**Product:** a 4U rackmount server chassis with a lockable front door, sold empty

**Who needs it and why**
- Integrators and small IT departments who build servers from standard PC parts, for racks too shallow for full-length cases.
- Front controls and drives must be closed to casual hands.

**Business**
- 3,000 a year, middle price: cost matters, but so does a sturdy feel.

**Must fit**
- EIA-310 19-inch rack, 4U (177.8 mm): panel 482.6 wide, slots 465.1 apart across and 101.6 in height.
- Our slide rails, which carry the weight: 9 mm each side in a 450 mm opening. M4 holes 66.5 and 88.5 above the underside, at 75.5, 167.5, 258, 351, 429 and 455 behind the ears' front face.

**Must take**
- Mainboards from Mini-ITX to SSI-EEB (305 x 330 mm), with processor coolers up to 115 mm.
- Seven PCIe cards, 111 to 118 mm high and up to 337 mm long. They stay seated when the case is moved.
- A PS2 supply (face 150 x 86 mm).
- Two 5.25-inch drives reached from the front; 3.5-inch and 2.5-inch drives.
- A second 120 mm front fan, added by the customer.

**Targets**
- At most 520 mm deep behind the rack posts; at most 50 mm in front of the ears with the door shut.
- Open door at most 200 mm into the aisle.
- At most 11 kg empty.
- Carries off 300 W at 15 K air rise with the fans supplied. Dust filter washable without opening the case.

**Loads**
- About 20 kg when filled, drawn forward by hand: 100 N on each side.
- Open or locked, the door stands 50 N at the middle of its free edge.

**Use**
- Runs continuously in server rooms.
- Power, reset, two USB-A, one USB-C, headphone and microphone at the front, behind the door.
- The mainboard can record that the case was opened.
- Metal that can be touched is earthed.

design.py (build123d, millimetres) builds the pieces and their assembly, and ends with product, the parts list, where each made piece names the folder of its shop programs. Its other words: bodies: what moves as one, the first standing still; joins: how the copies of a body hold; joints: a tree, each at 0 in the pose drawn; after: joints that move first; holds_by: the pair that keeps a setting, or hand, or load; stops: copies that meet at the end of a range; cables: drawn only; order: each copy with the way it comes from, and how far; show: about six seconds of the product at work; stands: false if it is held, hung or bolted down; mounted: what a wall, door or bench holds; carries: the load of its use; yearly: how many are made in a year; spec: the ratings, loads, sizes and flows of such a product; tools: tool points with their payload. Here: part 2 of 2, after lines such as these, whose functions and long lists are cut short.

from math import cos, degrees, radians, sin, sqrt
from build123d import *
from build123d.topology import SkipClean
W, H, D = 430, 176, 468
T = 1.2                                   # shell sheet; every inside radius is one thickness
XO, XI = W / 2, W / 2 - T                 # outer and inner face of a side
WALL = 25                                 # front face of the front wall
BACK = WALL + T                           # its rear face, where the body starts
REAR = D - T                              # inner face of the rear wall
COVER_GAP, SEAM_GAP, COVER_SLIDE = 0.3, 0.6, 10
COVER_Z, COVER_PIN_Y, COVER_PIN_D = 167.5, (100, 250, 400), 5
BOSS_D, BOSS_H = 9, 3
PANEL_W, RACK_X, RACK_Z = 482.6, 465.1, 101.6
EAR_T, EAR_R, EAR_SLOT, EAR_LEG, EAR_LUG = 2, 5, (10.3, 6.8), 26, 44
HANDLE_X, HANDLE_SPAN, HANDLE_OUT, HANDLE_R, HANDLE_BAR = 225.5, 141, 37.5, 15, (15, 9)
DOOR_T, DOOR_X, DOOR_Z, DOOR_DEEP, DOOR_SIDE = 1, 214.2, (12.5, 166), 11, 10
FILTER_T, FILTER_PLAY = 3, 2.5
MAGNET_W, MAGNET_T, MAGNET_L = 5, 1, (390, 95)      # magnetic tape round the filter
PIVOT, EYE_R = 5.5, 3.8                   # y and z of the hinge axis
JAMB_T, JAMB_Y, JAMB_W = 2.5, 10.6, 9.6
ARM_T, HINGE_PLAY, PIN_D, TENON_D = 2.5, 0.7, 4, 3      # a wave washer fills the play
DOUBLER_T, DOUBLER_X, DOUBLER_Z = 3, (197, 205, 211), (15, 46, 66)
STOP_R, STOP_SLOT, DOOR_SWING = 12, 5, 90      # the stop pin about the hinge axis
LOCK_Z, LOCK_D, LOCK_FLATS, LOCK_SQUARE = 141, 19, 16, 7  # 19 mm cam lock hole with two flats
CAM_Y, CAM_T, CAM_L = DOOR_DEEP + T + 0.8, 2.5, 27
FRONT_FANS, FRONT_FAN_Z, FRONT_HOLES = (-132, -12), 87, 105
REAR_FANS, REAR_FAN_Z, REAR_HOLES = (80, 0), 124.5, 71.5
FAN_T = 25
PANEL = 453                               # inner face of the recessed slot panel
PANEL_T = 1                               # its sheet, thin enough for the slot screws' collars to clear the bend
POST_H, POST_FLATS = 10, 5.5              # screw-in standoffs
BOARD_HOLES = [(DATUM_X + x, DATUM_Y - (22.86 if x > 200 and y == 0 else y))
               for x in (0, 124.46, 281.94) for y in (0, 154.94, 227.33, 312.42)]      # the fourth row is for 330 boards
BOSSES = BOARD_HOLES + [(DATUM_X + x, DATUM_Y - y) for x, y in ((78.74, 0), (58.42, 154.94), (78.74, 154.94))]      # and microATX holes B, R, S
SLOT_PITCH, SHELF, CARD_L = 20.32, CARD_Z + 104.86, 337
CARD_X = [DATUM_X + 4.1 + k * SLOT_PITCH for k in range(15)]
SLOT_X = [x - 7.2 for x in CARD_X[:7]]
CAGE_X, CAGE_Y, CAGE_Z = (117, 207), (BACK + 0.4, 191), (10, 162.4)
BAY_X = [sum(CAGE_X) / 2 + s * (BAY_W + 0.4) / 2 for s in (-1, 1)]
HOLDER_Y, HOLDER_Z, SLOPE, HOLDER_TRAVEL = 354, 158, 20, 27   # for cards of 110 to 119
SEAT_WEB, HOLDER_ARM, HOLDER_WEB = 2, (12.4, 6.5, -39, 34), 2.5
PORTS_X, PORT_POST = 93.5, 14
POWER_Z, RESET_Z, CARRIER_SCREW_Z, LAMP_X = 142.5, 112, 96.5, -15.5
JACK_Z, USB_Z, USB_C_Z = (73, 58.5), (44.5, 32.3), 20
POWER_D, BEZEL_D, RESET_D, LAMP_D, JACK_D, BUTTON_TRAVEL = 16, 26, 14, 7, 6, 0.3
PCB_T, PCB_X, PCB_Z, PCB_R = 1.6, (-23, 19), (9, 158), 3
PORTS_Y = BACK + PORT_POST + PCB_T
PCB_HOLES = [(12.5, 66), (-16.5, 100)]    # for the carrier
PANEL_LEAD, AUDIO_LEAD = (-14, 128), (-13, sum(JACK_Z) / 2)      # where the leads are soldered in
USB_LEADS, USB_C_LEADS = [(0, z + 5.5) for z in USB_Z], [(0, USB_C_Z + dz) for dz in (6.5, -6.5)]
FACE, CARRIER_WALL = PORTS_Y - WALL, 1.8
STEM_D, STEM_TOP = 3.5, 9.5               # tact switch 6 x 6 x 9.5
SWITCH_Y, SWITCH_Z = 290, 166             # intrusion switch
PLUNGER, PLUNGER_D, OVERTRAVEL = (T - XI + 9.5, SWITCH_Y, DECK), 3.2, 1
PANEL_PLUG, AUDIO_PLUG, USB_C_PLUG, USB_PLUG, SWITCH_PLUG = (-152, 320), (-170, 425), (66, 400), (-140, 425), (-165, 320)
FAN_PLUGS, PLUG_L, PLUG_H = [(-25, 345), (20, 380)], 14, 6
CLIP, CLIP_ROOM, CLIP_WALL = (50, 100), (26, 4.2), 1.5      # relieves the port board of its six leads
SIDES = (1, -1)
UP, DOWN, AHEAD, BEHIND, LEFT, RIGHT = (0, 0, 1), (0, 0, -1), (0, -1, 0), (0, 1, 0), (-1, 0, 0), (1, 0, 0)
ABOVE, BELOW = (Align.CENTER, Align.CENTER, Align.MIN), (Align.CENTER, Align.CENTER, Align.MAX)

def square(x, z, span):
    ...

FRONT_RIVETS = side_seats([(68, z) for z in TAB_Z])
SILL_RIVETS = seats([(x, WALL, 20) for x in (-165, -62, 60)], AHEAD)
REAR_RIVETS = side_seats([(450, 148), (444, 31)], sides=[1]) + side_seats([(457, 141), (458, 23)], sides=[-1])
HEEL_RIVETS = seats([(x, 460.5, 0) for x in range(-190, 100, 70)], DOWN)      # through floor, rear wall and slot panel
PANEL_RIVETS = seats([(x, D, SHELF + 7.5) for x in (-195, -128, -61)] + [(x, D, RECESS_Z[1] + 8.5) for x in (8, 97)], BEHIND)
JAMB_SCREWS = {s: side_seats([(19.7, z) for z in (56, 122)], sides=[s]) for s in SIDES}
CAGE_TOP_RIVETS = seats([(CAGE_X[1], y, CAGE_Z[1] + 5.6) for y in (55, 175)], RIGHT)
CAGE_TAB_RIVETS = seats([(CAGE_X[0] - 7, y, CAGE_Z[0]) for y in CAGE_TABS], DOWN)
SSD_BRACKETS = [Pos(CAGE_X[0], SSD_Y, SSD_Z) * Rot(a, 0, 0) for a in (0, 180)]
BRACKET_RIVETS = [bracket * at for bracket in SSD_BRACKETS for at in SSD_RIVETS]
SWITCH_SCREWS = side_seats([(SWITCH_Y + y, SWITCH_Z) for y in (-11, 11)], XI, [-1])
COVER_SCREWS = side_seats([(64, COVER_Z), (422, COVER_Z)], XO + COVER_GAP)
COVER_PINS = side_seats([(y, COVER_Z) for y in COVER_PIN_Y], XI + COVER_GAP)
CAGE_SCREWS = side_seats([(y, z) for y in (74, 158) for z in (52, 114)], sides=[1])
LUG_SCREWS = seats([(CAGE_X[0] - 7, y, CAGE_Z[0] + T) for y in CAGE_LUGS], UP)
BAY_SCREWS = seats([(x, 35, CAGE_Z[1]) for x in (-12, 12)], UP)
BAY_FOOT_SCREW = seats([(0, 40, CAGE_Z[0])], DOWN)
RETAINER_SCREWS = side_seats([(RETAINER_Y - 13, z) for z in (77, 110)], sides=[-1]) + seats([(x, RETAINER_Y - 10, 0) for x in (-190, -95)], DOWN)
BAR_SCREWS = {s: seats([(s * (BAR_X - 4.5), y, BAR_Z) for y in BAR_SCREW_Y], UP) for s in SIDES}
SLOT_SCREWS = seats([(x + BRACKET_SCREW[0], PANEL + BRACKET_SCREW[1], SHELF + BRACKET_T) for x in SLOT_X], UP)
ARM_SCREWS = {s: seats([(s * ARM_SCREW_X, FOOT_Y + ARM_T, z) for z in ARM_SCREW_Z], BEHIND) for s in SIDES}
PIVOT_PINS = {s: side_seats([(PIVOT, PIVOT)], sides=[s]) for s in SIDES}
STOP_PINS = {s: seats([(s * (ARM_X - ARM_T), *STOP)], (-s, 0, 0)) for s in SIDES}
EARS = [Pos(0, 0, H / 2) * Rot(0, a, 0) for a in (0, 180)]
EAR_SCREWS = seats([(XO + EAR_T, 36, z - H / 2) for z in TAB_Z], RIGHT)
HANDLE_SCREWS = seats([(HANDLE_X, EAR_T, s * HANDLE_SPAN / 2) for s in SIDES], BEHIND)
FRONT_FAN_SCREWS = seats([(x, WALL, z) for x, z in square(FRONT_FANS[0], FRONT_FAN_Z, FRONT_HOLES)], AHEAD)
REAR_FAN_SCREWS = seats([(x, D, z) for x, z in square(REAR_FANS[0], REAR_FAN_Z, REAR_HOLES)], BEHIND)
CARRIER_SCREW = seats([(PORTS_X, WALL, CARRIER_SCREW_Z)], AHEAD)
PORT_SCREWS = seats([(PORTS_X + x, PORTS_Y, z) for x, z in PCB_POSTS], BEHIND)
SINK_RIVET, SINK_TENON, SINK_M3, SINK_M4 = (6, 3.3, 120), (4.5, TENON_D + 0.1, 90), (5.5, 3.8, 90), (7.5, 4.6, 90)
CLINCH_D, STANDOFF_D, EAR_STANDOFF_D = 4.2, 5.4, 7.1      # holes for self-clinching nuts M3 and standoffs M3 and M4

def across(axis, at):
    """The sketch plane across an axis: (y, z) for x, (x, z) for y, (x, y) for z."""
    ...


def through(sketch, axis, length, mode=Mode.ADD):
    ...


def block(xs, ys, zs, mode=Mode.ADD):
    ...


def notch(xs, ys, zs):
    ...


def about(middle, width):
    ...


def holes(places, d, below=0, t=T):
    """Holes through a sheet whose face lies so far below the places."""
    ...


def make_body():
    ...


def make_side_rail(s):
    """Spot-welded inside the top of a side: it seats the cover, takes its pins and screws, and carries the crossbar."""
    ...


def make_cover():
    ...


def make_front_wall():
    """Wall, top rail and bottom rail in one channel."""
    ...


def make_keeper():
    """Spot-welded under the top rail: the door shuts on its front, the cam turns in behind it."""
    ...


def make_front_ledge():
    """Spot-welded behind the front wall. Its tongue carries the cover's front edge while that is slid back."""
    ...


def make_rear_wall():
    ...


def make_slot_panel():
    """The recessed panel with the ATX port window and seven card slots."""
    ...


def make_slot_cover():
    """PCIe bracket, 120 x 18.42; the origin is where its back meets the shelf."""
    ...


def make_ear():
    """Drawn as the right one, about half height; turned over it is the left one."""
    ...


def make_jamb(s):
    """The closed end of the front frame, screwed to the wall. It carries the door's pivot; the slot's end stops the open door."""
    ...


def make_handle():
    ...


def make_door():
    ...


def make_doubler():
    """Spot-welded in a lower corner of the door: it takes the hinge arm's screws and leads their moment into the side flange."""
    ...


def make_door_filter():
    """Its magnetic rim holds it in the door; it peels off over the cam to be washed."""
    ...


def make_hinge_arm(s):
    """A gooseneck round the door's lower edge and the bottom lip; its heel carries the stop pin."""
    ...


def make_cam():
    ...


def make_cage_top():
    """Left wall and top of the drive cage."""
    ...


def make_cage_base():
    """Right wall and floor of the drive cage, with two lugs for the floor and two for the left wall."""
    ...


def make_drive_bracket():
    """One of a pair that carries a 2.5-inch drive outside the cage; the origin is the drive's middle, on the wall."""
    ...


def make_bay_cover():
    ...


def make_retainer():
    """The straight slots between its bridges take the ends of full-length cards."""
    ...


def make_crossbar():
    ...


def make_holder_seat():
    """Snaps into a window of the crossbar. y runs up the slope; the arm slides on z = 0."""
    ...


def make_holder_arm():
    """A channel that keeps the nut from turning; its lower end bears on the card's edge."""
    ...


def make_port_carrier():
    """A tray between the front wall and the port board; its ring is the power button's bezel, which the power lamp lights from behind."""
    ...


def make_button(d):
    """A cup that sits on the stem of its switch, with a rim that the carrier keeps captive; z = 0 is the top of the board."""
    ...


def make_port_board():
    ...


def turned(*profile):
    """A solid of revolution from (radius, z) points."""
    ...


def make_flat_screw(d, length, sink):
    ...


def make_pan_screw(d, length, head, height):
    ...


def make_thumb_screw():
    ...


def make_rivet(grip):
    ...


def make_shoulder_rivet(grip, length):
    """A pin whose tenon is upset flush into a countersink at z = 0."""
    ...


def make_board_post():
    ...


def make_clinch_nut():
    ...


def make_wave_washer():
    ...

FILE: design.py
def make_magnet(length):
    with BuildPart() as tape:
        block(about(0, length), (0, MAGNET_T), about(0, MAGNET_W))
    return tape.part


def make_post(d, length, thread=0):
    """Standoff or pin, standing on z = 0."""
    with BuildPart() as post:
        Cylinder(d / 2, length, align=ABOVE)
        if thread:
            holes([Pos(0, 0, length)], thread, t=length)
    return post.part

def make_nut(thread, flats, height):
    with BuildPart() as nut:
        with BuildSketch():
            RegularPolygon(flats / 2, 6, major_radius=False, rotation=30)
            Circle(thread / 2, mode=Mode.SUBTRACT)
        extrude(amount=height)
    return nut.part


def make_lock_shell():
    with BuildPart() as shell:
        Cylinder(LOCK_D / 2, CAM_Y - 0.4, align=BELOW)
        Box(LOCK_FLATS, 30, 30, mode=Mode.INTERSECT)
        turned((0, 0), (11.2, 0), (11.2, 1.2), (10, 2.4), (0, 2.4))
        holes([Pos(0, 0, 2.4)], 12.2, t=16)
        with BuildSketch(Plane.XY.offset(0.6)):      # the quarter turn in which the plug's stop lug runs
            Circle(8.2)
            Polygon((1, -1), (1, 9), (-9, 9), (-9, -1), align=None, mode=Mode.INTERSECT)
        extrude(amount=1.8, mode=Mode.SUBTRACT)
    return shell.part


def make_lock_knob():
    with BuildPart() as knob:
        with BuildSketch(Plane.XY.offset(2.5)):
            Rectangle(6, 32)
        extrude(amount=7.5, taper=3)
        fillet(knob.edges().filter_by(Axis.X).group_by(Axis.Z)[-1], 2.5)
        turned((0, -CAM_Y), (6, -CAM_Y), (6, 2.5), (8.6, 2.5), (8.2, 10), (7.6, 10.6), (6.4, 10.6), (6.4, 10), (6, 10), (6, 10.6), (0, 10.6))
        block((-1, 1), (5, 7.8), (0.9, 2.5))
        block(about(0, LOCK_SQUARE), about(0, LOCK_SQUARE), (0.2 - CAM_Y - CAM_T, -CAM_Y))
        notch((-0.8, 0.8), (-4, 4), (3, 10.6))
        holes([Pos(0, 0, 10.6)], 3.6, t=1)
        holes([Pos(0, 0, 6 - CAM_Y)], 4, t=6 + CAM_T)
    return knob.part


def make_fan_frame(size, span):
    """Air leaves toward +z, past the four struts that carry the motor."""
    with BuildPart() as frame:
        with BuildSketch():
            RectangleRounded(size, size, 5)
        extrude(amount=FAN_T)
        with BuildSketch(Plane.XY.offset(4)):
            Rectangle(size, size)
            Circle(size / 2 - 0.2, mode=Mode.SUBTRACT)
        extrude(amount=FAN_T - 8, mode=Mode.SUBTRACT)
        with BuildSketch():
            Circle(size / 2 - 2)
            with Locations(*square(0, 0, span)):
                Circle(4.3 / 2)
        extrude(amount=FAN_T, mode=Mode.SUBTRACT)
        with BuildSketch(Plane.XY.offset(FAN_T)):
            Circle(size / 6)
            for turn in (45, 135):
                Rectangle(size - 2, 3.5, rotation=turn)
        extrude(amount=-2.5)
        with Locations((0, 0, 8)):
            Cylinder(4, FAN_T - 8, align=ABOVE)
    return frame.part


def make_fan_rotor(size):
    with BuildPart() as rotor:
        with BuildSketch(Plane.YZ.offset(size / 6 - 4)):
            with Locations((0, 12)):
                Rectangle(size / 6, 1.4, rotation=45)
        with BuildSketch(Plane.YZ.offset(size / 2 - 2)):
            with Locations((0, 12)):
                Rectangle(size / 3.2, 1.4, rotation=25)
        blade = loft(mode=Mode.PRIVATE)
        with PolarLocations(0, 7):
            add(blade)
        with Locations((0, 0, 2.5)):
            Cylinder(size / 6, 19.5, align=ABOVE)
            Cylinder(size / 2 - 3.5, 19.5, align=ABOVE, mode=Mode.INTERSECT)
        holes([Pos(0, 0, 22)], 8.1, t=14)
    return rotor.part


def make_usb_socket():
    with BuildPart() as socket:
        with BuildSketch():
            RectangleRounded(13.1, 5.7, 0.6)
        extrude(amount=FACE - PCB_T - 0.2)
        notch(about(0, 12.5), about(0, 5.1), (5, FACE))
        block(about(0, 11.1), (0.1, 1.9), (5, FACE - PCB_T - 0.8))
    return socket.part


def make_usb_c_socket():
    with BuildPart() as socket:
        with BuildSketch():
            SlotOverall(8.94, 3.16)
        extrude(amount=FACE - PCB_T - 0.2)
        with BuildSketch(Plane.XY.offset(8.8)):
            SlotOverall(8.34, 2.56)
        extrude(amount=7, mode=Mode.SUBTRACT)
        block(about(0, 6.7), about(0, 0.7), (8.8, 13.3))
    return socket.part


def make_audio_jack():
    with BuildPart() as jack:
        Box(9, 9, 10, align=ABOVE)
        Cylinder(JACK_D / 2, FACE - PCB_T, align=ABOVE)
        holes([Pos(0, 0, FACE - PCB_T)], 3.6, t=14.5)
    return jack.part


def make_lamp():
    with BuildPart() as lamp:
        Cylinder(LAMP_D / 2, FACE - PCB_T, align=ABOVE)
        with Locations((0, 0, FACE - PCB_T - 0.8)):
            Sphere(2.5)
    return lamp.part


def make_switch_body():
    with BuildPart() as switch:
        Box(6, 6, 3.6, align=ABOVE)
        holes([Pos(0, 0, 3.6)], STEM_D + 0.1, t=1)
        holes([Pos(0, 0, 3)], 4.6, t=1 + BUTTON_TRAVEL)
    return switch.part


def make_switch_stem():
    with BuildPart() as stem:
        turned((0, 2), (2.2, 2), (2.2, 3), (STEM_D / 2, 3), (STEM_D / 2, STEM_TOP), (0, STEM_TOP))
    return stem.part


def make_intrusion_switch():
    x = -XI + T
    with BuildPart() as switch:
        block((x, x + 13), about(SWITCH_Y, 14), (SWITCH_Z - 5, SWITCH_Z + 6))
        block((x, x + 8), about(SWITCH_Y, 30), (SWITCH_Z - 5, SWITCH_Z + 5))
        holes([Pos(PLUNGER)], PLUNGER_D + 0.1, t=8 + OVERTRAVEL)
        holes(SWITCH_SCREWS, 2.4, T, 8)
    return switch.part


def make_plunger():
    """Drawn as the shut cover presses it, 2.5 in from its free height."""
    with BuildPart() as plunger:
        Cylinder(PLUNGER_D / 2, 8, align=BELOW)
        fillet(plunger.edges().sort_by(Axis.Z)[-1], 1)
    return plunger.part


def make_cable_clip():
    (width, height), wall = CLIP_ROOM, CLIP_WALL
    with BuildPart() as clip:
        block(about(0, width + 2 * wall), about(0, 16), (0, wall))
        block(about(0, width + 2 * wall), about(0, 6), (0, height + 2 * wall))
        notch(about(0, width), about(0, 6), (wall, wall + height))
    return clip.part


def make_plug(columns, rows, pitch):
    with BuildPart() as plug:
        block(about(0, columns * pitch + 1), (0, PLUG_L), (0, PLUG_H))
        with BuildSketch(across("y", PLUG_L / 2)) as contacts:
            with Locations((0, PLUG_H / 2)), GridLocations(pitch, 2.54, columns, rows):
                Rectangle(pitch / 2.5, 1)
        through(contacts, "y", PLUG_L / 2, Mode.SUBTRACT)
    return plug.part


PORTS = across("y", PORTS_Y).location * Pos(PORTS_X, 0, 0)
ON_BOARD = PORTS * Pos(0, 0, PCB_T)
LOCK = across("y", 0).location * Pos(0, LOCK_Z, 0)
HOLDERS = [Pos(x, HOLDER_Y, HOLDER_Z) * Rot(SLOPE, 0, 0) for x in CARD_X[:7]]
FRONT_FAN = Pos(FRONT_FANS[0], BACK, FRONT_FAN_Z) * Rot(-90, 0, 0)
REAR_FAN = Pos(REAR_FANS[0], REAR - FAN_T, REAR_FAN_Z) * Rot(-90, 0, 0)
FLIP = Rot(180, 0, 0)

RIVETS = {"front": FRONT_RIVETS + SILL_RIVETS, "rear": REAR_RIVETS,
          "bracket": BRACKET_RIVETS, "cage": CAGE_TOP_RIVETS + CAGE_TAB_RIVETS}

RIM = FILTER_PLAY + MAGNET_W / 2
LONG_MAGNETS = [Pos(0, DOOR_T, z) for z in (DOOR_Z[0] + RIM, DOOR_Z[1] - RIM)]
SHORT_MAGNETS = [Pos(s * (DOOR_X - RIM), DOOR_T, DOOR_Z[1] - FILTER_PLAY - MAGNET_L[1] / 2) * Rot(0, 90, 0) for s in SIDES]

if __name__ == "__main__":
    ear, handle = make_ear(), make_handle()
    slot_cover, bay_cover, drive_bracket = make_slot_cover(), make_bay_cover(), make_drive_bracket()
    holder_seat, holder_arm, thumb_screw, holder_nut = make_holder_seat(), make_holder_arm(), make_thumb_screw(), make_nut(4, 7, 3.2)
    rivet, panel_rivet, heel_rivet, cover_pin = make_rivet(2 * T), make_rivet(T + PANEL_T), make_rivet(2 * T + PANEL_T), make_post(COVER_PIN_D, 6)
    pivot_pin, stop_pin, wave_washer = make_shoulder_rivet(JAMB_T, 5), make_shoulder_rivet(ARM_T, 2.4), make_wave_washer()
    doubler, long_magnet, short_magnet = make_doubler(), make_magnet(MAGNET_L[0]), make_magnet(MAGNET_L[1])
    flat_m3, flat_m4, flat_tapping = make_flat_screw(3, 6, SINK_M3), make_flat_screw(4, 8, SINK_M4), make_flat_screw(3, 8, SINK_M3)
    pan_m3, fan_screw, board_screw = make_pan_screw(3, 5, 5.6, 2.4), make_pan_screw(5, 8, 7, 1.6), make_pan_screw(2.9, 9.5, 5.5, 2.4)
    board_post, clinch_nut, lug_post = make_board_post(), make_clinch_nut(), make_post(STANDOFF_D, CAGE_Z[0], 3)
    cage_post, ear_post, port_post = make_post(STANDOFF_D, 8, 3), make_post(EAR_STANDOFF_D, 4, 4), make_post(6, PORT_POST, 3)
    usb_socket, audio_jack, switch_body, switch_stem = make_usb_socket(), make_audio_jack(), make_switch_body(), make_switch_stem()
    assembly = Compound(children=[
        Location() * make_body(),  # Body-1
        Location() * make_side_rail(1),  # Right side rail-1
        Location() * make_side_rail(-1),  # Left side rail-1
        Location() * make_cover(),  # Cover-1
        Location() * make_front_wall(),  # Front wall-1
        Location() * make_keeper(),  # Keeper-1
        Location() * make_front_ledge(),  # Front ledge-1
        Location() * make_rear_wall(),  # Rear wall-1
        Location() * make_slot_panel(),  # Slot panel-1
        *[Pos(x, PANEL, SHELF) * slot_cover for x in SLOT_X],  # Slot cover
        *[at * ear for at in EARS],  # Ear
        Location() * make_jamb(1),  # Right jamb-1
        Location() * make_jamb(-1),  # Left jamb-1
        *[at * Pos(HANDLE_X, 0, 0) * handle for at in EARS],  # Handle
        Location() * make_door(),  # Door-1
        *[Pos(0, DOOR_T + DOUBLER_T / 2, 0) * Rot(0, 0, a) * doubler for a in (0, 180)],  # Doubler
        Location() * make_door_filter(),  # Door filter-1
        *[at * long_magnet for at in LONG_MAGNETS],  # Long magnet
        *[at * short_magnet for at in SHORT_MAGNETS],  # Short magnet
        Location() * make_hinge_arm(1),  # Right hinge arm-1
        Location() * make_hinge_arm(-1),  # Left hinge arm-1
        *[at * pivot_pin for s in SIDES for at in PIVOT_PINS[s]],  # Pivot pin
        *[at * Pos(0, 0, -JAMB_T) * FLIP * wave_washer for s in SIDES for at in PIVOT_PINS[s]],  # Wave washer
        *[at * stop_pin for s in SIDES for at in STOP_PINS[s]],  # Stop pin
        LOCK * make_lock_shell(),  # Lock shell-1
        LOCK * make_lock_knob(),  # Lock knob-1
        LOCK * Pos(0, 0, -DOOR_T - 3) * make_nut(LOCK_D, 22, 3),  # Lock nut-1
        LOCK * Pos(0, 0, -CAM_Y) * make_cam(),  # Lock cam-1
        LOCK * Pos(0, 0, -CAM_Y - CAM_T) * FLIP * make_pan_screw(4, 6, 11, 2.6),  # Cam screw-1
        Location() * make_cage_top(),  # Cage top-1
        Location() * make_cage_base(),  # Cage base-1
        *[at * drive_bracket for at in SSD_BRACKETS],  # Drive bracket
        *[Pos(x, 0, 0) * bay_cover for x in BAY_X],  # Bay cover
        Location() * make_retainer(),  # Card retainer-1
        Location() * make_crossbar(),  # Crossbar-1
        *[at * holder_seat for at in HOLDERS],  # Holder seat
        *[at * holder_arm for at in HOLDERS],  # Holder arm
        *[at * Pos(0, 0, SEAT_WEB) * thumb_screw for at in HOLDERS],  # Thumb screw
        *[at * Pos(0, 0, -HOLDER_WEB - 3.2) * holder_nut for at in HOLDERS],  # Holder nut
        PORTS * make_port_carrier(),  # Port carrier-1
        PORTS * make_port_board(),  # Port board-1
        ON_BOARD * Pos(0, POWER_Z) * make_button(POWER_D),  # Power button-1
        ON_BOARD * Pos(0, RESET_Z) * make_button(RESET_D),  # Reset button-1
        *[ON_BOARD * Pos(0, z) * switch_body for z in (POWER_Z, RESET_Z)],  # Tact switch
        *[ON_BOARD * Pos(0, z) * switch_stem for z in (POWER_Z, RESET_Z)],  # Switch stem
        *[ON_BOARD * Pos(0, z) * usb_socket for z in USB_Z],  # USB socket
        ON_BOARD * Pos(0, USB_C_Z) * make_usb_c_socket(),  # USB-C socket-1
        *[ON_BOARD * Pos(0, z) * audio_jack for z in JACK_Z],  # Audio jack
        ON_BOARD * Pos(LAMP_X, RESET_Z) * make_lamp(),  # Drive lamp-1
        *[PORTS * Pos(x, z) * FLIP * board_screw for x, z in PCB_HOLES],  # Board screw
        CARRIER_SCREW[0] * flat_tapping,  # Carrier screw-1
        Location() * make_intrusion_switch(),  # Intrusion switch-1
        Pos(PLUNGER) * make_plunger(),  # Switch plunger-1
        *[at * flat_tapping for at in SWITCH_SCREWS],  # Switch screw
        FRONT_FAN * make_fan_frame(120, FRONT_HOLES),  # Front fan-1
        FRONT_FAN * make_fan_rotor(120),  # Front fan rotor-1
        REAR_FAN * make_fan_frame(80, REAR_HOLES),  # Rear fan-1
        REAR_FAN * make_fan_rotor(80),  # Rear fan rotor-1
        Pos(*CLIP, T) * make_cable_clip(),  # Cable clip-1
        *[Pos(*at, T) * make_plug(3, 1, 2.54) for at in FAN_PLUGS],  # Fan plug
        Pos(*SWITCH_PLUG, T) * make_plug(2, 1, 2.54),  # Switch plug-1
        Pos(*PANEL_PLUG, T) * make_plug(4, 2, 2.54),  # Panel plug-1
        Pos(*AUDIO_PLUG, T) * make_plug(5, 2, 2.54),  # Audio plug-1
        Pos(*USB_PLUG, T) * make_plug(10, 2, 2),  # USB plug-1
        Pos(*USB_C_PLUG, T) * make_plug(10, 2, 1),  # USB-C plug-1
        *[at * fan_screw for at in FRONT_FAN_SCREWS + REAR_FAN_SCREWS],  # Fan screw
        *[Pos(x, y, BOSS_H) * FLIP * clinch_nut for x, y in BOSSES],  # Boss nut
        *[Pos(x, y, T + BOSS_H) * board_post for x, y in BOARD_HOLES],  # Board standoff
        *[at * Pos(0, 0, -CAGE_Z[0] - T) * lug_post for at in LUG_SCREWS],  # Lug standoff
        *[at * Pos(0, 0, -8 - T) * cage_post for at in CAGE_SCREWS],  # Cage standoff
        *[at * Pos(0, 0, -PCB_T) * FLIP * port_post for at in PORT_SCREWS],  # Port standoff
        *[place * at * Pos(0, 0, -EAR_T - T) * FLIP * ear_post for place in EARS for at in EAR_SCREWS],  # Ear standoff
        *[at * FLIP * cover_pin for at in COVER_PINS],  # Cover pin
        *[at * rivet for group in RIVETS.values() for at in group],  # Rivet
        *[at * panel_rivet for at in PANEL_RIVETS],  # Panel rivet
        *[at * heel_rivet for at in HEEL_RIVETS],  # Heel rivet
        *[at * flat_m3 for at in COVER_SCREWS],  # Cover screw
        *[at * flat_m3 for s in SIDES for at in JAMB_SCREWS[s]],  # Jamb screw
        *[at * flat_m3 for at in CAGE_SCREWS],  # Cage screw
        *[at * flat_m3 for at in RETAINER_SCREWS],  # Retainer screw
        *[place * at * flat_m4 for place in EARS for at in EAR_SCREWS],  # Ear screw
        *[place * at * flat_m4 for place in EARS for at in HANDLE_SCREWS],  # Handle screw
        *[at * pan_m3 for at in SLOT_SCREWS],  # Slot screw
        *[at * pan_m3 for s in SIDES for at in BAR_SCREWS[s]],  # Crossbar screw
        *[at * pan_m3 for at in LUG_SCREWS],  # Lug screw
        *[Pos(x, 0, 0) * at * pan_m3 for at in BAY_SCREWS + BAY_FOOT_SCREW for x in BAY_X],  # Bay screw
        *[at * pan_m3 for at in PORT_SCREWS],  # Port screw
        *[at * pan_m3 for s in SIDES for at in ARM_SCREWS[s]],  # Arm screw
    ])


def made(folder, material, finish, **more):
    return {"folder": folder, "material": material, "finish": finish, **more}


def male(name, d, length, pitch, start=0, finish="zinc steel"):
    return {"bought": name, "material": "steel", "finish": finish,
            "threads": [{"male": True, "d": d, "pitch": pitch, "from": [0, 0, -start], "to": [0, 0, -length]}]}


def female(name, d, pitch, zs, finish="zinc steel"):
    return {"bought": name, "material": "steel", "finish": finish,
            "threads": [{"male": False, "d": d, "pitch": pitch, "from": [0, 0, zs[0]], "to": [0, 0, zs[1]]}]}


def unit(name, material, finish, grams, **more):
    return {"bought": name, "material": material, "finish": finish, "grams": grams, **more}


def copies(name, first, last=None):
    """The first so many copies of a piece, or those from first to last."""
    return [f"{name}-{n}" for n in (range(first, last + 1) if last else range(1, first + 1))]


def put(names, way, travel=20):
    return {"put": names if isinstance(names, list) else [names], "from": list(way), "travel": travel}


def fasten(name, places, first=1, travel=8):
    """Steps that put fasteners in along their axes, those of one direction together."""
    ways = {}
    for n, at in enumerate(places, first):
        ways.setdefault(tuple(round(v, 3) + 0.0 for v in Plane(at).z_dir), []).append(f"{name}-{n}")
    return [put(names, way, travel) for way, names in ways.items()]


def lead(d, start, way, plug, *via):
    """A lead of several cores, from its terminal to its plug."""
    return {"d": d, "finish": "black rubber", "through": [["case", list(start), way], *[["case", *point] for point in via], ["case", [*plug, T + PLUG_H / 2], BEHIND]]}


def board_lead(d, holes_at, lane, plug, *via):
    """From the holes that its cores are soldered into, through its lane of the clip."""
    clip = [([CLIP[0] + lane, CLIP[1] + y, T + CLIP_WALL + CLIP_ROOM[1] / 2], BEHIND) for y in (-8, 8)]
    return lead(d, (PORTS_X + holes_at[0], PORTS_Y, holes_at[1]), BEHIND, plug, *clip, *[([x, y, T + PLUG_H / 2], way) for x, y, way in via])


def rivet_steps(group):
    names = list(RIVETS)
    return fasten("Rivet", RIVETS[group], 1 + sum(len(RIVETS[g]) for g in names[:names.index(group)]))


GALV, PLAIN, MILD = "galvanised steel DX51D", "steel DC01", "mild steel S235"
PAINT, BRIGHT, BLACK = "#605e64 paint", "zinc steel", "black plastic"
FLAT_M3 = male("countersunk screw M3x6, undercut head 5.5 x 1, cross recess", 3, 6, 0.5, 1, "blackened steel")
FLAT_M4 = male("countersunk screw M4x8, undercut head 7.5 x 1.6, cross recess", 4, 8, 0.7, 1.6, "blackened steel")
PAN_M3 = male("pan head screw M3x5, cross recess", 3, 5, 0.5)
LOCK_NAME, TACT_NAME = "wing cam lock 19 mm, keyed, quarter turn", "tact switch 6 x 6 x 9.5, 12 V 50 mA, 3.2 N"
INTRUSION_NAME = "chassis intrusion switch, plunger with 3.5 travel, 30 V 0.1 A"
FAN_120, FAN_80 = "fan 120 x 25 12 V 5.4 W 108 CFM 70 Pa", "fan 80 x 25 12 V 4.1 W 60 CFM 100 Pa"
UPHILL, NORMAL = (0, cos(radians(SLOPE)), sin(radians(SLOPE))), (0, -sin(radians(SLOPE)), cos(radians(SLOPE)))
ON_THE_BOARD = copies("Tact switch", 2) + copies("USB socket", 2) + copies("Audio jack", 2) + ["USB-C socket-1", "Drive lamp-1"]
PLUGS = copies("Fan plug", 2) + [f"{name} plug-1" for name in ("Switch", "Panel", "Audio", "USB", "USB-C")]
HANDS = (("Right", 1), ("Left", -1))
MAGNETS = copies("Long magnet", 2) + copies("Short magnet", 2)

product = {
    "name": "4U rackmount server chassis",
    "yearly": 3000,
    "pieces": {
        "Body": made("body", GALV, PAINT, inside=BRIGHT),
        # the rails go through the body's coating, but are masked all over
        "Right side rail": made("right_side_rail", GALV, BRIGHT),
        "Left side rail": made("left_side_rail", GALV, BRIGHT),
        "Cover": made("cover", GALV, PAINT, inside=BRIGHT),
        "Front wall": made("front_wall", GALV, PAINT),
        "Keeper": made("keeper", GALV, PAINT),
        "Front ledge": made("front_ledge", GALV, PAINT),
        "Rear wall": made("rear_wall", GALV, BRIGHT),
        "Slot panel": made("slot_panel", GALV, BRIGHT),
        "Slot cover": made("slot_cover", GALV, BRIGHT),
        "Ear": made("ear", PLAIN, PAINT),
        "Right jamb": made("right_jamb", MILD, PAINT),
        "Left jamb": made("left_jamb", MILD, PAINT),
        "Handle": made("handle", "aluminium 6063-T6", "#4c494b paint"),
        "Door": made("door", PLAIN, PAINT),
        "Doubler": made("doubler", MILD, PAINT),
        "Door filter": made("door_filter", "foam", "#2a2a2c plastic"),
        "Right hinge arm": made("right_hinge_arm", MILD, BRIGHT),
        "Left hinge arm": made("left_hinge_arm", MILD, BRIGHT),
        "Lock cam": made("lock_cam", PLAIN, BRIGHT),
        "Cage top": made("cage_top", GALV, BRIGHT),
        "Cage base": made("cage_base", GALV, BRIGHT),
        "Drive bracket": made("drive_bracket", GALV, BRIGHT),
        "Bay cover": made("bay_cover", PLAIN, PAINT),
        "Card retainer": made("card_retainer", GALV, BRIGHT),
        "Crossbar": made("crossbar", GALV, BRIGHT),
        "Holder seat": made("holder_seat", "PC-ABS V0", BLACK),
        "Holder arm": made("holder_arm", "PC-ABS V0", BLACK),
        "Port carrier": made("port_carrier", "PC V0", "#38383b plastic"),
        "Power button": made("power_button", "ABS", "chrome"),
        "Reset button": made("reset_button", "ABS", "chrome"),
        "Port board": made("port_board", "FR4", "green plastic"),
        "Pivot pin": unit("shoulder rivet 4 x 5, tenon 3 x 3.5", "steel", BRIGHT, 0.65, set=True),
        "Stop pin": unit("shoulder rivet 4 x 2.4, tenon 3 x 3.5", "steel", BRIGHT, 0.4, set=True),
        "Wave washer": {"bought": "DIN137 M4"},      # earths the door: it presses on the plated arm and on a masked seat of the jamb
        **{f"{name} magnet": unit(f"magnet tape {MAGNET_W} x {MAGNET_T}, self-adhesive, {length} long", "magnet", "black rubber", length / 55)
           for name, length in zip(("Long", "Short"), MAGNET_L)},
        **dict.fromkeys(("Rivet", "Panel rivet"), unit("countersunk blind rivet 3.2 x 6", "steel", "blackened steel", 0.4, set=True)),
        "Heel rivet": unit("countersunk blind rivet 3.2 x 8", "steel", "blackened steel", 0.5, set=True),
        # the lock comes with two keys, which are not drawn
        "Lock shell": unit(LOCK_NAME, "zinc", "#2c2b2d paint", 15, threads=[{"male": True, "d": LOCK_D, "pitch": 1, "from": [0, 0, 0], "to": [0, 0, -12]}]),
        "Lock knob": unit(LOCK_NAME, "zinc", "#2c2b2d paint", 25, threads=[{"male": False, "d": 4, "pitch": 0.7, "from": [0, 0, 0.2 - CAM_Y - CAM_T], "to": [0, 0, 6 - CAM_Y]}]),

        "Lock nut": female("thin nut M19x1", LOCK_D, 1, (0, 3)),
        "Cam screw": male("washer head screw M4x6, thread lock", 4, 6, 0.7),
        "Thumb screw": male("knurled thumb screw M4x10", 4, 10, 0.7),
        "Holder nut": {"bought": "ISO4032 M4"},
        "Tact switch": unit(TACT_NAME, "PA6", BLACK, 0.2),
        "Switch stem": unit(TACT_NAME, "PA6", BLACK, 0.1),
        "USB socket": unit("USB 3.0 type A socket, vertical, 5 V 0.9 A", "steel", BRIGHT, 2),
        "USB-C socket": unit("USB type C socket, 24 pins, vertical, 5 V 3 A", "steel", BRIGHT, 1),
        "Audio jack": unit("3.5 mm stereo jack with isolated switch, vertical", "PA6", BRIGHT, 1.5),
        "Drive lamp": unit("LED 5 mm on a spacer, 2 V 10 mA", "PC", "white plastic", 0.7),
        "Board screw": male("thread-forming pan head screw 2.9x9.5", 2.9, 9.5, -1.3),

        **dict.fromkeys(("Carrier screw", "Switch screw"), male("thread-forming countersunk screw 3x8", 3, 8, -1.3, 1)),
        "Intrusion switch": unit(INTRUSION_NAME, "PA6", BLACK, 4),
        "Switch plunger": unit(INTRUSION_NAME, "PA6", BLACK, 0.1),
        "Front fan": unit(FAN_120, "PBT-GF30", BLACK, 90),
        "Front fan rotor": unit(FAN_120, "PBT-GF30", BLACK, 45),
        "Rear fan": unit(FAN_80, "PBT-GF30", BLACK, 50),
        "Rear fan rotor": unit(FAN_80, "PBT-GF30", BLACK, 25),
        "Fan plug": unit("fan plug, 3 pins, 2.54 pitch, 12 V 1 A", "PA6", BLACK, 1),
        "Switch plug": unit("header plug, 2 pins, 2.54 pitch", "PA6", BLACK, 0.5),
        "Panel plug": unit("front panel header plug, 2 x 4 pins, 2.54 pitch", "PA6", BLACK, 1),
        "Audio plug": unit("HD audio header plug, 2 x 5 pins, 2.54 pitch", "PA6", BLACK, 1),
        "USB plug": unit("USB 3.0 header plug, 2 x 10 pins, 2.0 pitch, 5 V 1.8 A", "PA6", "blue plastic", 3),
        "USB-C plug": unit("USB key-A header plug, 20 pins, 5 V 3 A", "PA6", BLACK, 2),
        "Cable clip": unit("self-adhesive flat cable clamp 26 x 4", "PA6", BLACK, 1.5),
        "Fan screw": male("thread-forming fan screw 5x8", 5, 8, -1.8),
        "Boss nut": {"bought": "CLINCH M3"},
        "Board standoff": unit("hexagon standoff M3x10, male and female, 5.5 across flats", "steel", BRIGHT, 1.9, threads=[
            {"male": True, "d": 3, "pitch": 0.5, "from": [0, 0, 0], "to": [0, 0, -4]}, {"male": False, "d": 3, "pitch": 0.5, "from": [0, 0, POST_H], "to": [0, 0, POST_H - 7]}]),
        "Lug standoff": female("self-clinching standoff M3x10, barrel 5.4", 3, 0.5, (CAGE_Z[0], 0)),
        "Cage standoff": female("self-clinching standoff M3x8, barrel 5.4", 3, 0.5, (8, 0)),
        "Ear standoff": {"bought": "STANDOFF M4x4"},
        "Port standoff": female("weld bush 6x14, tapped M3", 3, 0.5, (PORT_POST, 0)),      # masked when the wall is coated
        "Cover pin": unit("weld pin 5x6", "steel", BRIGHT, 0.9),
        **dict.fromkeys(("Cover screw", "Jamb screw", "Cage screw", "Retainer screw"), FLAT_M3),
        **dict.fromkeys(("Ear screw", "Handle screw"), FLAT_M4),
        **dict.fromkeys(("Slot screw", "Crossbar screw", "Lug screw", "Bay screw", "Port screw", "Arm screw"), PAN_M3),
    },
    "bodies": {
        "case": ["Body-1"],
        "door": ["Door-1", "Door filter-1", "Right hinge arm-1", "Left hinge arm-1", "Lock shell-1", "Lock nut-1",
                 *MAGNETS, *copies("Doubler", 2), *copies("Arm screw", 4), *copies("Stop pin", 2)],
        "knob": ["Lock knob-1", "Lock cam-1", "Cam screw-1"],
        # a button only sits on its stem, and floats 0.4 under the carrier; here both move as one
        "power button": ["Power button-1", "Switch stem-1"],
        "reset button": ["Reset button-1", "Switch stem-2"],
        "plunger": ["Switch plunger-1"],
        "front rotor": ["Front fan rotor-1"],
        "rear rotor": ["Rear fan rotor-1"],
        **{f"arm {n}": [f"Holder arm-{n}"] for n in range(1, 8)},
    },
    "joins": [
        *[[f"{hand} side rail-1", "Body-1", "weld"] for hand, _ in HANDS],      # spot welds
        *[[strip, "Front wall-1", "weld"] for strip in ("Keeper-1", "Front ledge-1")],      # spot welds
        # nuts and standoffs are clinched: the sheet flows into a groove under their knurled heads, which are drawn plain
        *[[post, "Body-1", "press"] for post in copies("Boss nut", len(BOSSES)) + copies("Lug standoff", 2)],
        *[[post, "Cage base-1", "press"] for post in copies("Cage standoff", 4)],
        *[[post, "Front wall-1", "press"] for post in copies("Ear standoff", 4)],
        *[[f"{pin} pin-{n}", f"{hand} {plate}-1", "stake"] for n, (hand, _) in enumerate(HANDS, 1) for pin, plate in (("Pivot", "jamb"), ("Stop", "hinge arm"))],
        *[[post, "Front wall-1", "weld"] for post in copies("Port standoff", 4)],      # stud welds
        *[[plate, "Door-1", "weld"] for plate in copies("Doubler", 2)],      # spot welds
        *[[pin, "Cover-1", "weld"] for pin in copies("Cover pin", 6)],      # stud welds
        *[join for tape in MAGNETS for join in ([tape, "Door filter-1", "glue"], [tape, "Door-1", "magnet"])],
        ["Cable clip-1", "Body-1", "glue"],      # adhesive tape
        *[[seat, "Crossbar-1", "snap"] for seat in copies("Holder seat", 7)],
        *[[part, "Port board-1", "solder"] for part in ON_THE_BOARD],
        *[[plug, "Body-1", "rests"] for plug in PLUGS],
    ],
    "joints": [      # cover, cage and crossbar come off after their screws; they count as fixed
        {"name": "door", "type": "hinge", "on": "case", "moves": "door", "at": [0, PIVOT, PIVOT], "axis": RIGHT, "range": [0, DOOR_SWING], "after": {"lock": 90}, "holds_by": "hand"},
        # the lock's wafers hold it at both ends of its turn, and its key frees them; they are not drawn
        {"name": "lock", "type": "hinge", "on": "door", "moves": "knob", "at": [0, 0, LOCK_Z], "axis": AHEAD, "range": [0, 90], "holds_by": ["Lock knob-1", "Lock shell-1"]},
        *[{"name": name, "type": "slide", "on": "case", "moves": f"{name} button", "at": [PORTS_X, WALL, z], "axis": BEHIND, "range": [0, BUTTON_TRAVEL]}
          for name, z in (("power", POWER_Z), ("reset", RESET_Z))],
        {"name": "intrusion", "type": "slide", "on": "case", "moves": "plunger", "at": PLUNGER, "axis": UP, "range": [-OVERTRAVEL, 0]},
        *[{"name": f"{name} fan", "type": "hinge", "on": "case", "moves": f"{name} rotor", "at": list(at.position), "axis": AHEAD}      # anticlockwise from the intake
          for name, at in (("front", FRONT_FAN), ("rear", REAR_FAN))],
        # the thumb screw is slackened to slide an arm; its turn has no joint here
        *[{"name": f"holder {n}", "type": "slide", "on": "case", "moves": f"arm {n}", "at": list(at.position), "axis": UPHILL, "range": [-HOLDER_TRAVEL, 0],
           "holds_by": [f"Holder arm-{n}", f"Holder seat-{n}"]} for n, at in enumerate(HOLDERS, 1)],
    ],
    "stops": [
        {"joint": "door", "at": 0, "between": ["Door-1", "Keeper-1"]},
        {"joint": "intrusion", "at": 0, "between": ["Switch plunger-1", "Cover-1"]},
        *[{"joint": "door", "at": DOOR_SWING, "between": [f"Stop pin-{n}", f"{hand} jamb-1"]} for n, (hand, _) in enumerate(HANDS, 1)],
    ],
    "cables": [      # the leads reach the usual headers of boards from Mini-ITX to SSI-EEB
        board_lead(3, PANEL_LEAD, -6.5, PANEL_PLUG, (-60, 175, (-1, 0.5, 0))),
        board_lead(3.5, AUDIO_LEAD, -10.2, AUDIO_PLUG, (0, 145, LEFT), (-165, 145, LEFT), (-204, 190, BEHIND), (-204, 320, BEHIND)),
        *[board_lead(4, at, 2.2 * s - 0.4, (USB_PLUG[0] + 5 * s, USB_PLUG[1]), (-45, 183 + 3 * s, (-1, 0.4, 0)), *[(3 * s - 88, y, BEHIND) for y in (235, 300)])
          for at, s in zip(USB_LEADS, (-1, 1))],
        *[board_lead(3.5, at, 2 * s + 8, (USB_C_PLUG[0] + 2.5 * s, USB_C_PLUG[1])) for at, s in zip(USB_C_LEADS, (-1, 1))],
        lead(2.5, (FRONT_FANS[0] + 60, BACK + FAN_T - 2, FRONT_FAN_Z - 42), RIGHT, FAN_PLUGS[0]),
        lead(2.5, (REAR_FANS[0] - 28, REAR - FAN_T, REAR_FAN_Z - 36), AHEAD, FAN_PLUGS[1], ([35, 360, 40], (0, -0.4, -1))),
        lead(2, (T - XI + 7, SWITCH_Y, SWITCH_Z - 5), DOWN, SWITCH_PLUG),
    ],
    "order": [      # what is welded or clinched is joined and coated before all else; here it goes in with its group
        {"put": ["Body-1"]},
        put(["Right side rail-1", "Left side rail-1"], UP, 40),
        put(copies("Boss nut", len(BOSSES)) + copies("Lug standoff", 2), DOWN),
        {"group": "rear", "steps": [{"put": ["Rear wall-1"]}, put("Slot panel-1", AHEAD, 40), *fasten("Panel rivet", PANEL_RIVETS)]},
        put("@rear", BEHIND, 50),
        *rivet_steps("rear"), *fasten("Heel rivet", HEEL_RIVETS),
        {"group": "door", "steps": [
            {"put": ["Door-1"]},
            put(copies("Doubler", 2), BEHIND),
            {"group": "filter", "steps": [{"put": ["Door filter-1"]}, put(MAGNETS, AHEAD)]}, put("@filter", BEHIND),
            put(["Lock shell-1", "Lock knob-1"], AHEAD, 30),
            put("Lock nut-1", BEHIND), put("Lock cam-1", BEHIND), put("Cam screw-1", BEHIND),
            *[step for n, (hand, s) in enumerate(HANDS, 1) for step in (
                {"group": f"hinge {n}", "steps": [{"put": [f"{hand} hinge arm-1"]}, put(f"Stop pin-{n}", (s, 0, 0))]},
                put(f"@hinge {n}", BEHIND, 25))],
            put(copies("Arm screw", 4), BEHIND)]},
        {"group": "ports", "steps": [
            {"put": ["Port board-1"]},
            put(ON_THE_BOARD + copies("Switch stem", 2), AHEAD),
            put(["Power button-1", "Reset button-1"], AHEAD),
            put("Port carrier-1", AHEAD),
            put(copies("Board screw", 2), BEHIND)]},
        {"group": "front", "steps": [
            {"put": ["Front wall-1"]},
            put("Keeper-1", RIGHT, 280), put("Front ledge-1", BEHIND),
            put(copies("Port standoff", 4), BEHIND), *fasten("Ear standoff", [place * at for place in EARS for at in EAR_SCREWS]),
            put("@ports", BEHIND), put(copies("Port screw", 4), BEHIND), put("Carrier screw-1", AHEAD),
            put(["Front fan-1", "Front fan rotor-1"], BEHIND), put(copies("Fan screw", 4), AHEAD)]},
        put("@front", AHEAD, 60),
        *rivet_steps("front"),
        put(["Rear fan-1", "Rear fan rotor-1"], AHEAD, 30), put(copies("Fan screw", 5, 8), BEHIND),
        {"put": copies("Slot cover", 7), "path": [[0, 0, 16], [0, -3, 0], [0, 0, 170]]},
        put(copies("Slot screw", 7), UP, 65),
        put(["Intrusion switch-1", "Switch plunger-1"], RIGHT), *fasten("Switch screw", SWITCH_SCREWS),
        {"put": ["Card retainer-1"], "path": [[10, 0, 1], [0, 0, 180]]},
        *fasten("Retainer screw", RETAINER_SCREWS),
        put(copies("Board standoff", len(BOARD_HOLES)), UP),
        {"group": "cage", "steps": [
            {"put": ["Cage top-1"]},
            put(copies("Drive bracket", 2), LEFT), *rivet_steps("bracket"),
            {"group": "base", "steps": [{"put": ["Cage base-1"]}, put(copies("Cage standoff", 4), LEFT)]},
            put("@base", DOWN, 170), *rivet_steps("cage"),
            put(copies("Bay cover", 2), AHEAD, 30),
            put(copies("Bay screw", 4), UP), put(copies("Bay screw", 5, 6), DOWN)]},
        {"put": ["@cage"], "path": [[0, 0, 0.2], [0, 4, 0], [-2, 0, 0], [0, 18, 0], [0, 0, 28], [-7, 0, 0], [0, 0, 150]]},      # its lugs rise beside the mainboard
        put(copies("Cage screw", 4), RIGHT), put(copies("Lug screw", 2), UP),
        put(["Cable clip-1", *PLUGS], UP, 180),
        {"group": "bar", "steps": [
            {"put": ["Crossbar-1"]},
            put(copies("Holder seat", 7), UP),
            put(copies("Holder arm", 7), [-v for v in UPHILL], 70),
            put(copies("Holder nut", 7), [-v for v in NORMAL]), put(copies("Thumb screw", 7), NORMAL)]},
        put("@bar", UP, 60), put(copies("Crossbar screw", 4), UP),
        *[{"group": f"jamb {n}", "steps": [{"put": [f"{hand} jamb-1"]}, put(f"Pivot pin-{n}", (-s, 0, 0)), put(f"Wave washer-{n}", (-s, 0, 0))]}
          for n, (hand, s) in enumerate(HANDS, 1)],
        put("@jamb 2", LEFT), put(copies("Jamb screw", 3, 4), LEFT),
        put("@door", RIGHT, 440),
        put("@jamb 1", RIGHT), put(copies("Jamb screw", 2), RIGHT),
        *[step for n, s in enumerate(SIDES, 1) for step in (
            {"group": f"ear {n}", "steps": [{"put": [f"Ear-{n}"]}, put(f"Handle-{n}", AHEAD), put(copies("Handle screw", 2 * n - 1, 2 * n), BEHIND)]},
            put(f"@ear {n}", (s, 0, 0)), put(copies("Ear screw", 2 * n - 1, 2 * n), (s, 0, 0)))],
        {"group": "cover", "steps": [{"put": ["Cover-1"]}, *fasten("Cover pin", [at * FLIP for at in COVER_PINS])]},
        {"put": ["@cover"], "path": [[0, COVER_SLIDE, 0], [0, 0, 20]]},
        *fasten("Cover screw", COVER_SCREWS),
    ],
    "show": [
        {"move": {"lock": 90}, "seconds": 0.8},
        {"move": {"door": DOOR_SWING}, "seconds": 1.4},
        {"move": {"power": BUTTON_TRAVEL}, "seconds": 0.3},
        {"move": {"power": 0}, "light": True, "seconds": 0.3},
        {"move": {"front fan": 1440, "rear fan": 2160}, "seconds": 1.8, "steady": True},
        {"move": {"door": 0}, "seconds": 1.2},
        {"move": {"lock": 0}, "seconds": 0.6},
    ],
    "carries": [{"on": copies("Board standoff", len(BOARD_HOLES)), "newtons": 60}, {"on": ["Cage base-1"], "newtons": 20},
                {"on": ["Body-1"], "newtons": 25}],      # board with cooler and cards, drives, supply
    "stands": False,
    "mounted": copies("Ear", 2),
    "spec": {
        "size": [PANEL_W, None, H],
        "grams": 9900,
        "mates": [["Ear-1", "rack 19 4U"], ["Slot cover-1", "PCIe bracket"], ["Front wall-1", "fan 120 seat"], ["Rear wall-1", "fan 80 seat"]],
        "swap": {"pull": AHEAD, "grip": "Handle-1", "tools": True},
        "air": {"in": AHEAD, "watts": 300, "rise": 15},
        "loads": [{"on": handle, "newtons": 100, "way": AHEAD} for handle in copies("Handle", 2)] + [{"joint": "door", "newtons": 50}],
        "volts": 12,
        "watts": 9.5,
    },
}
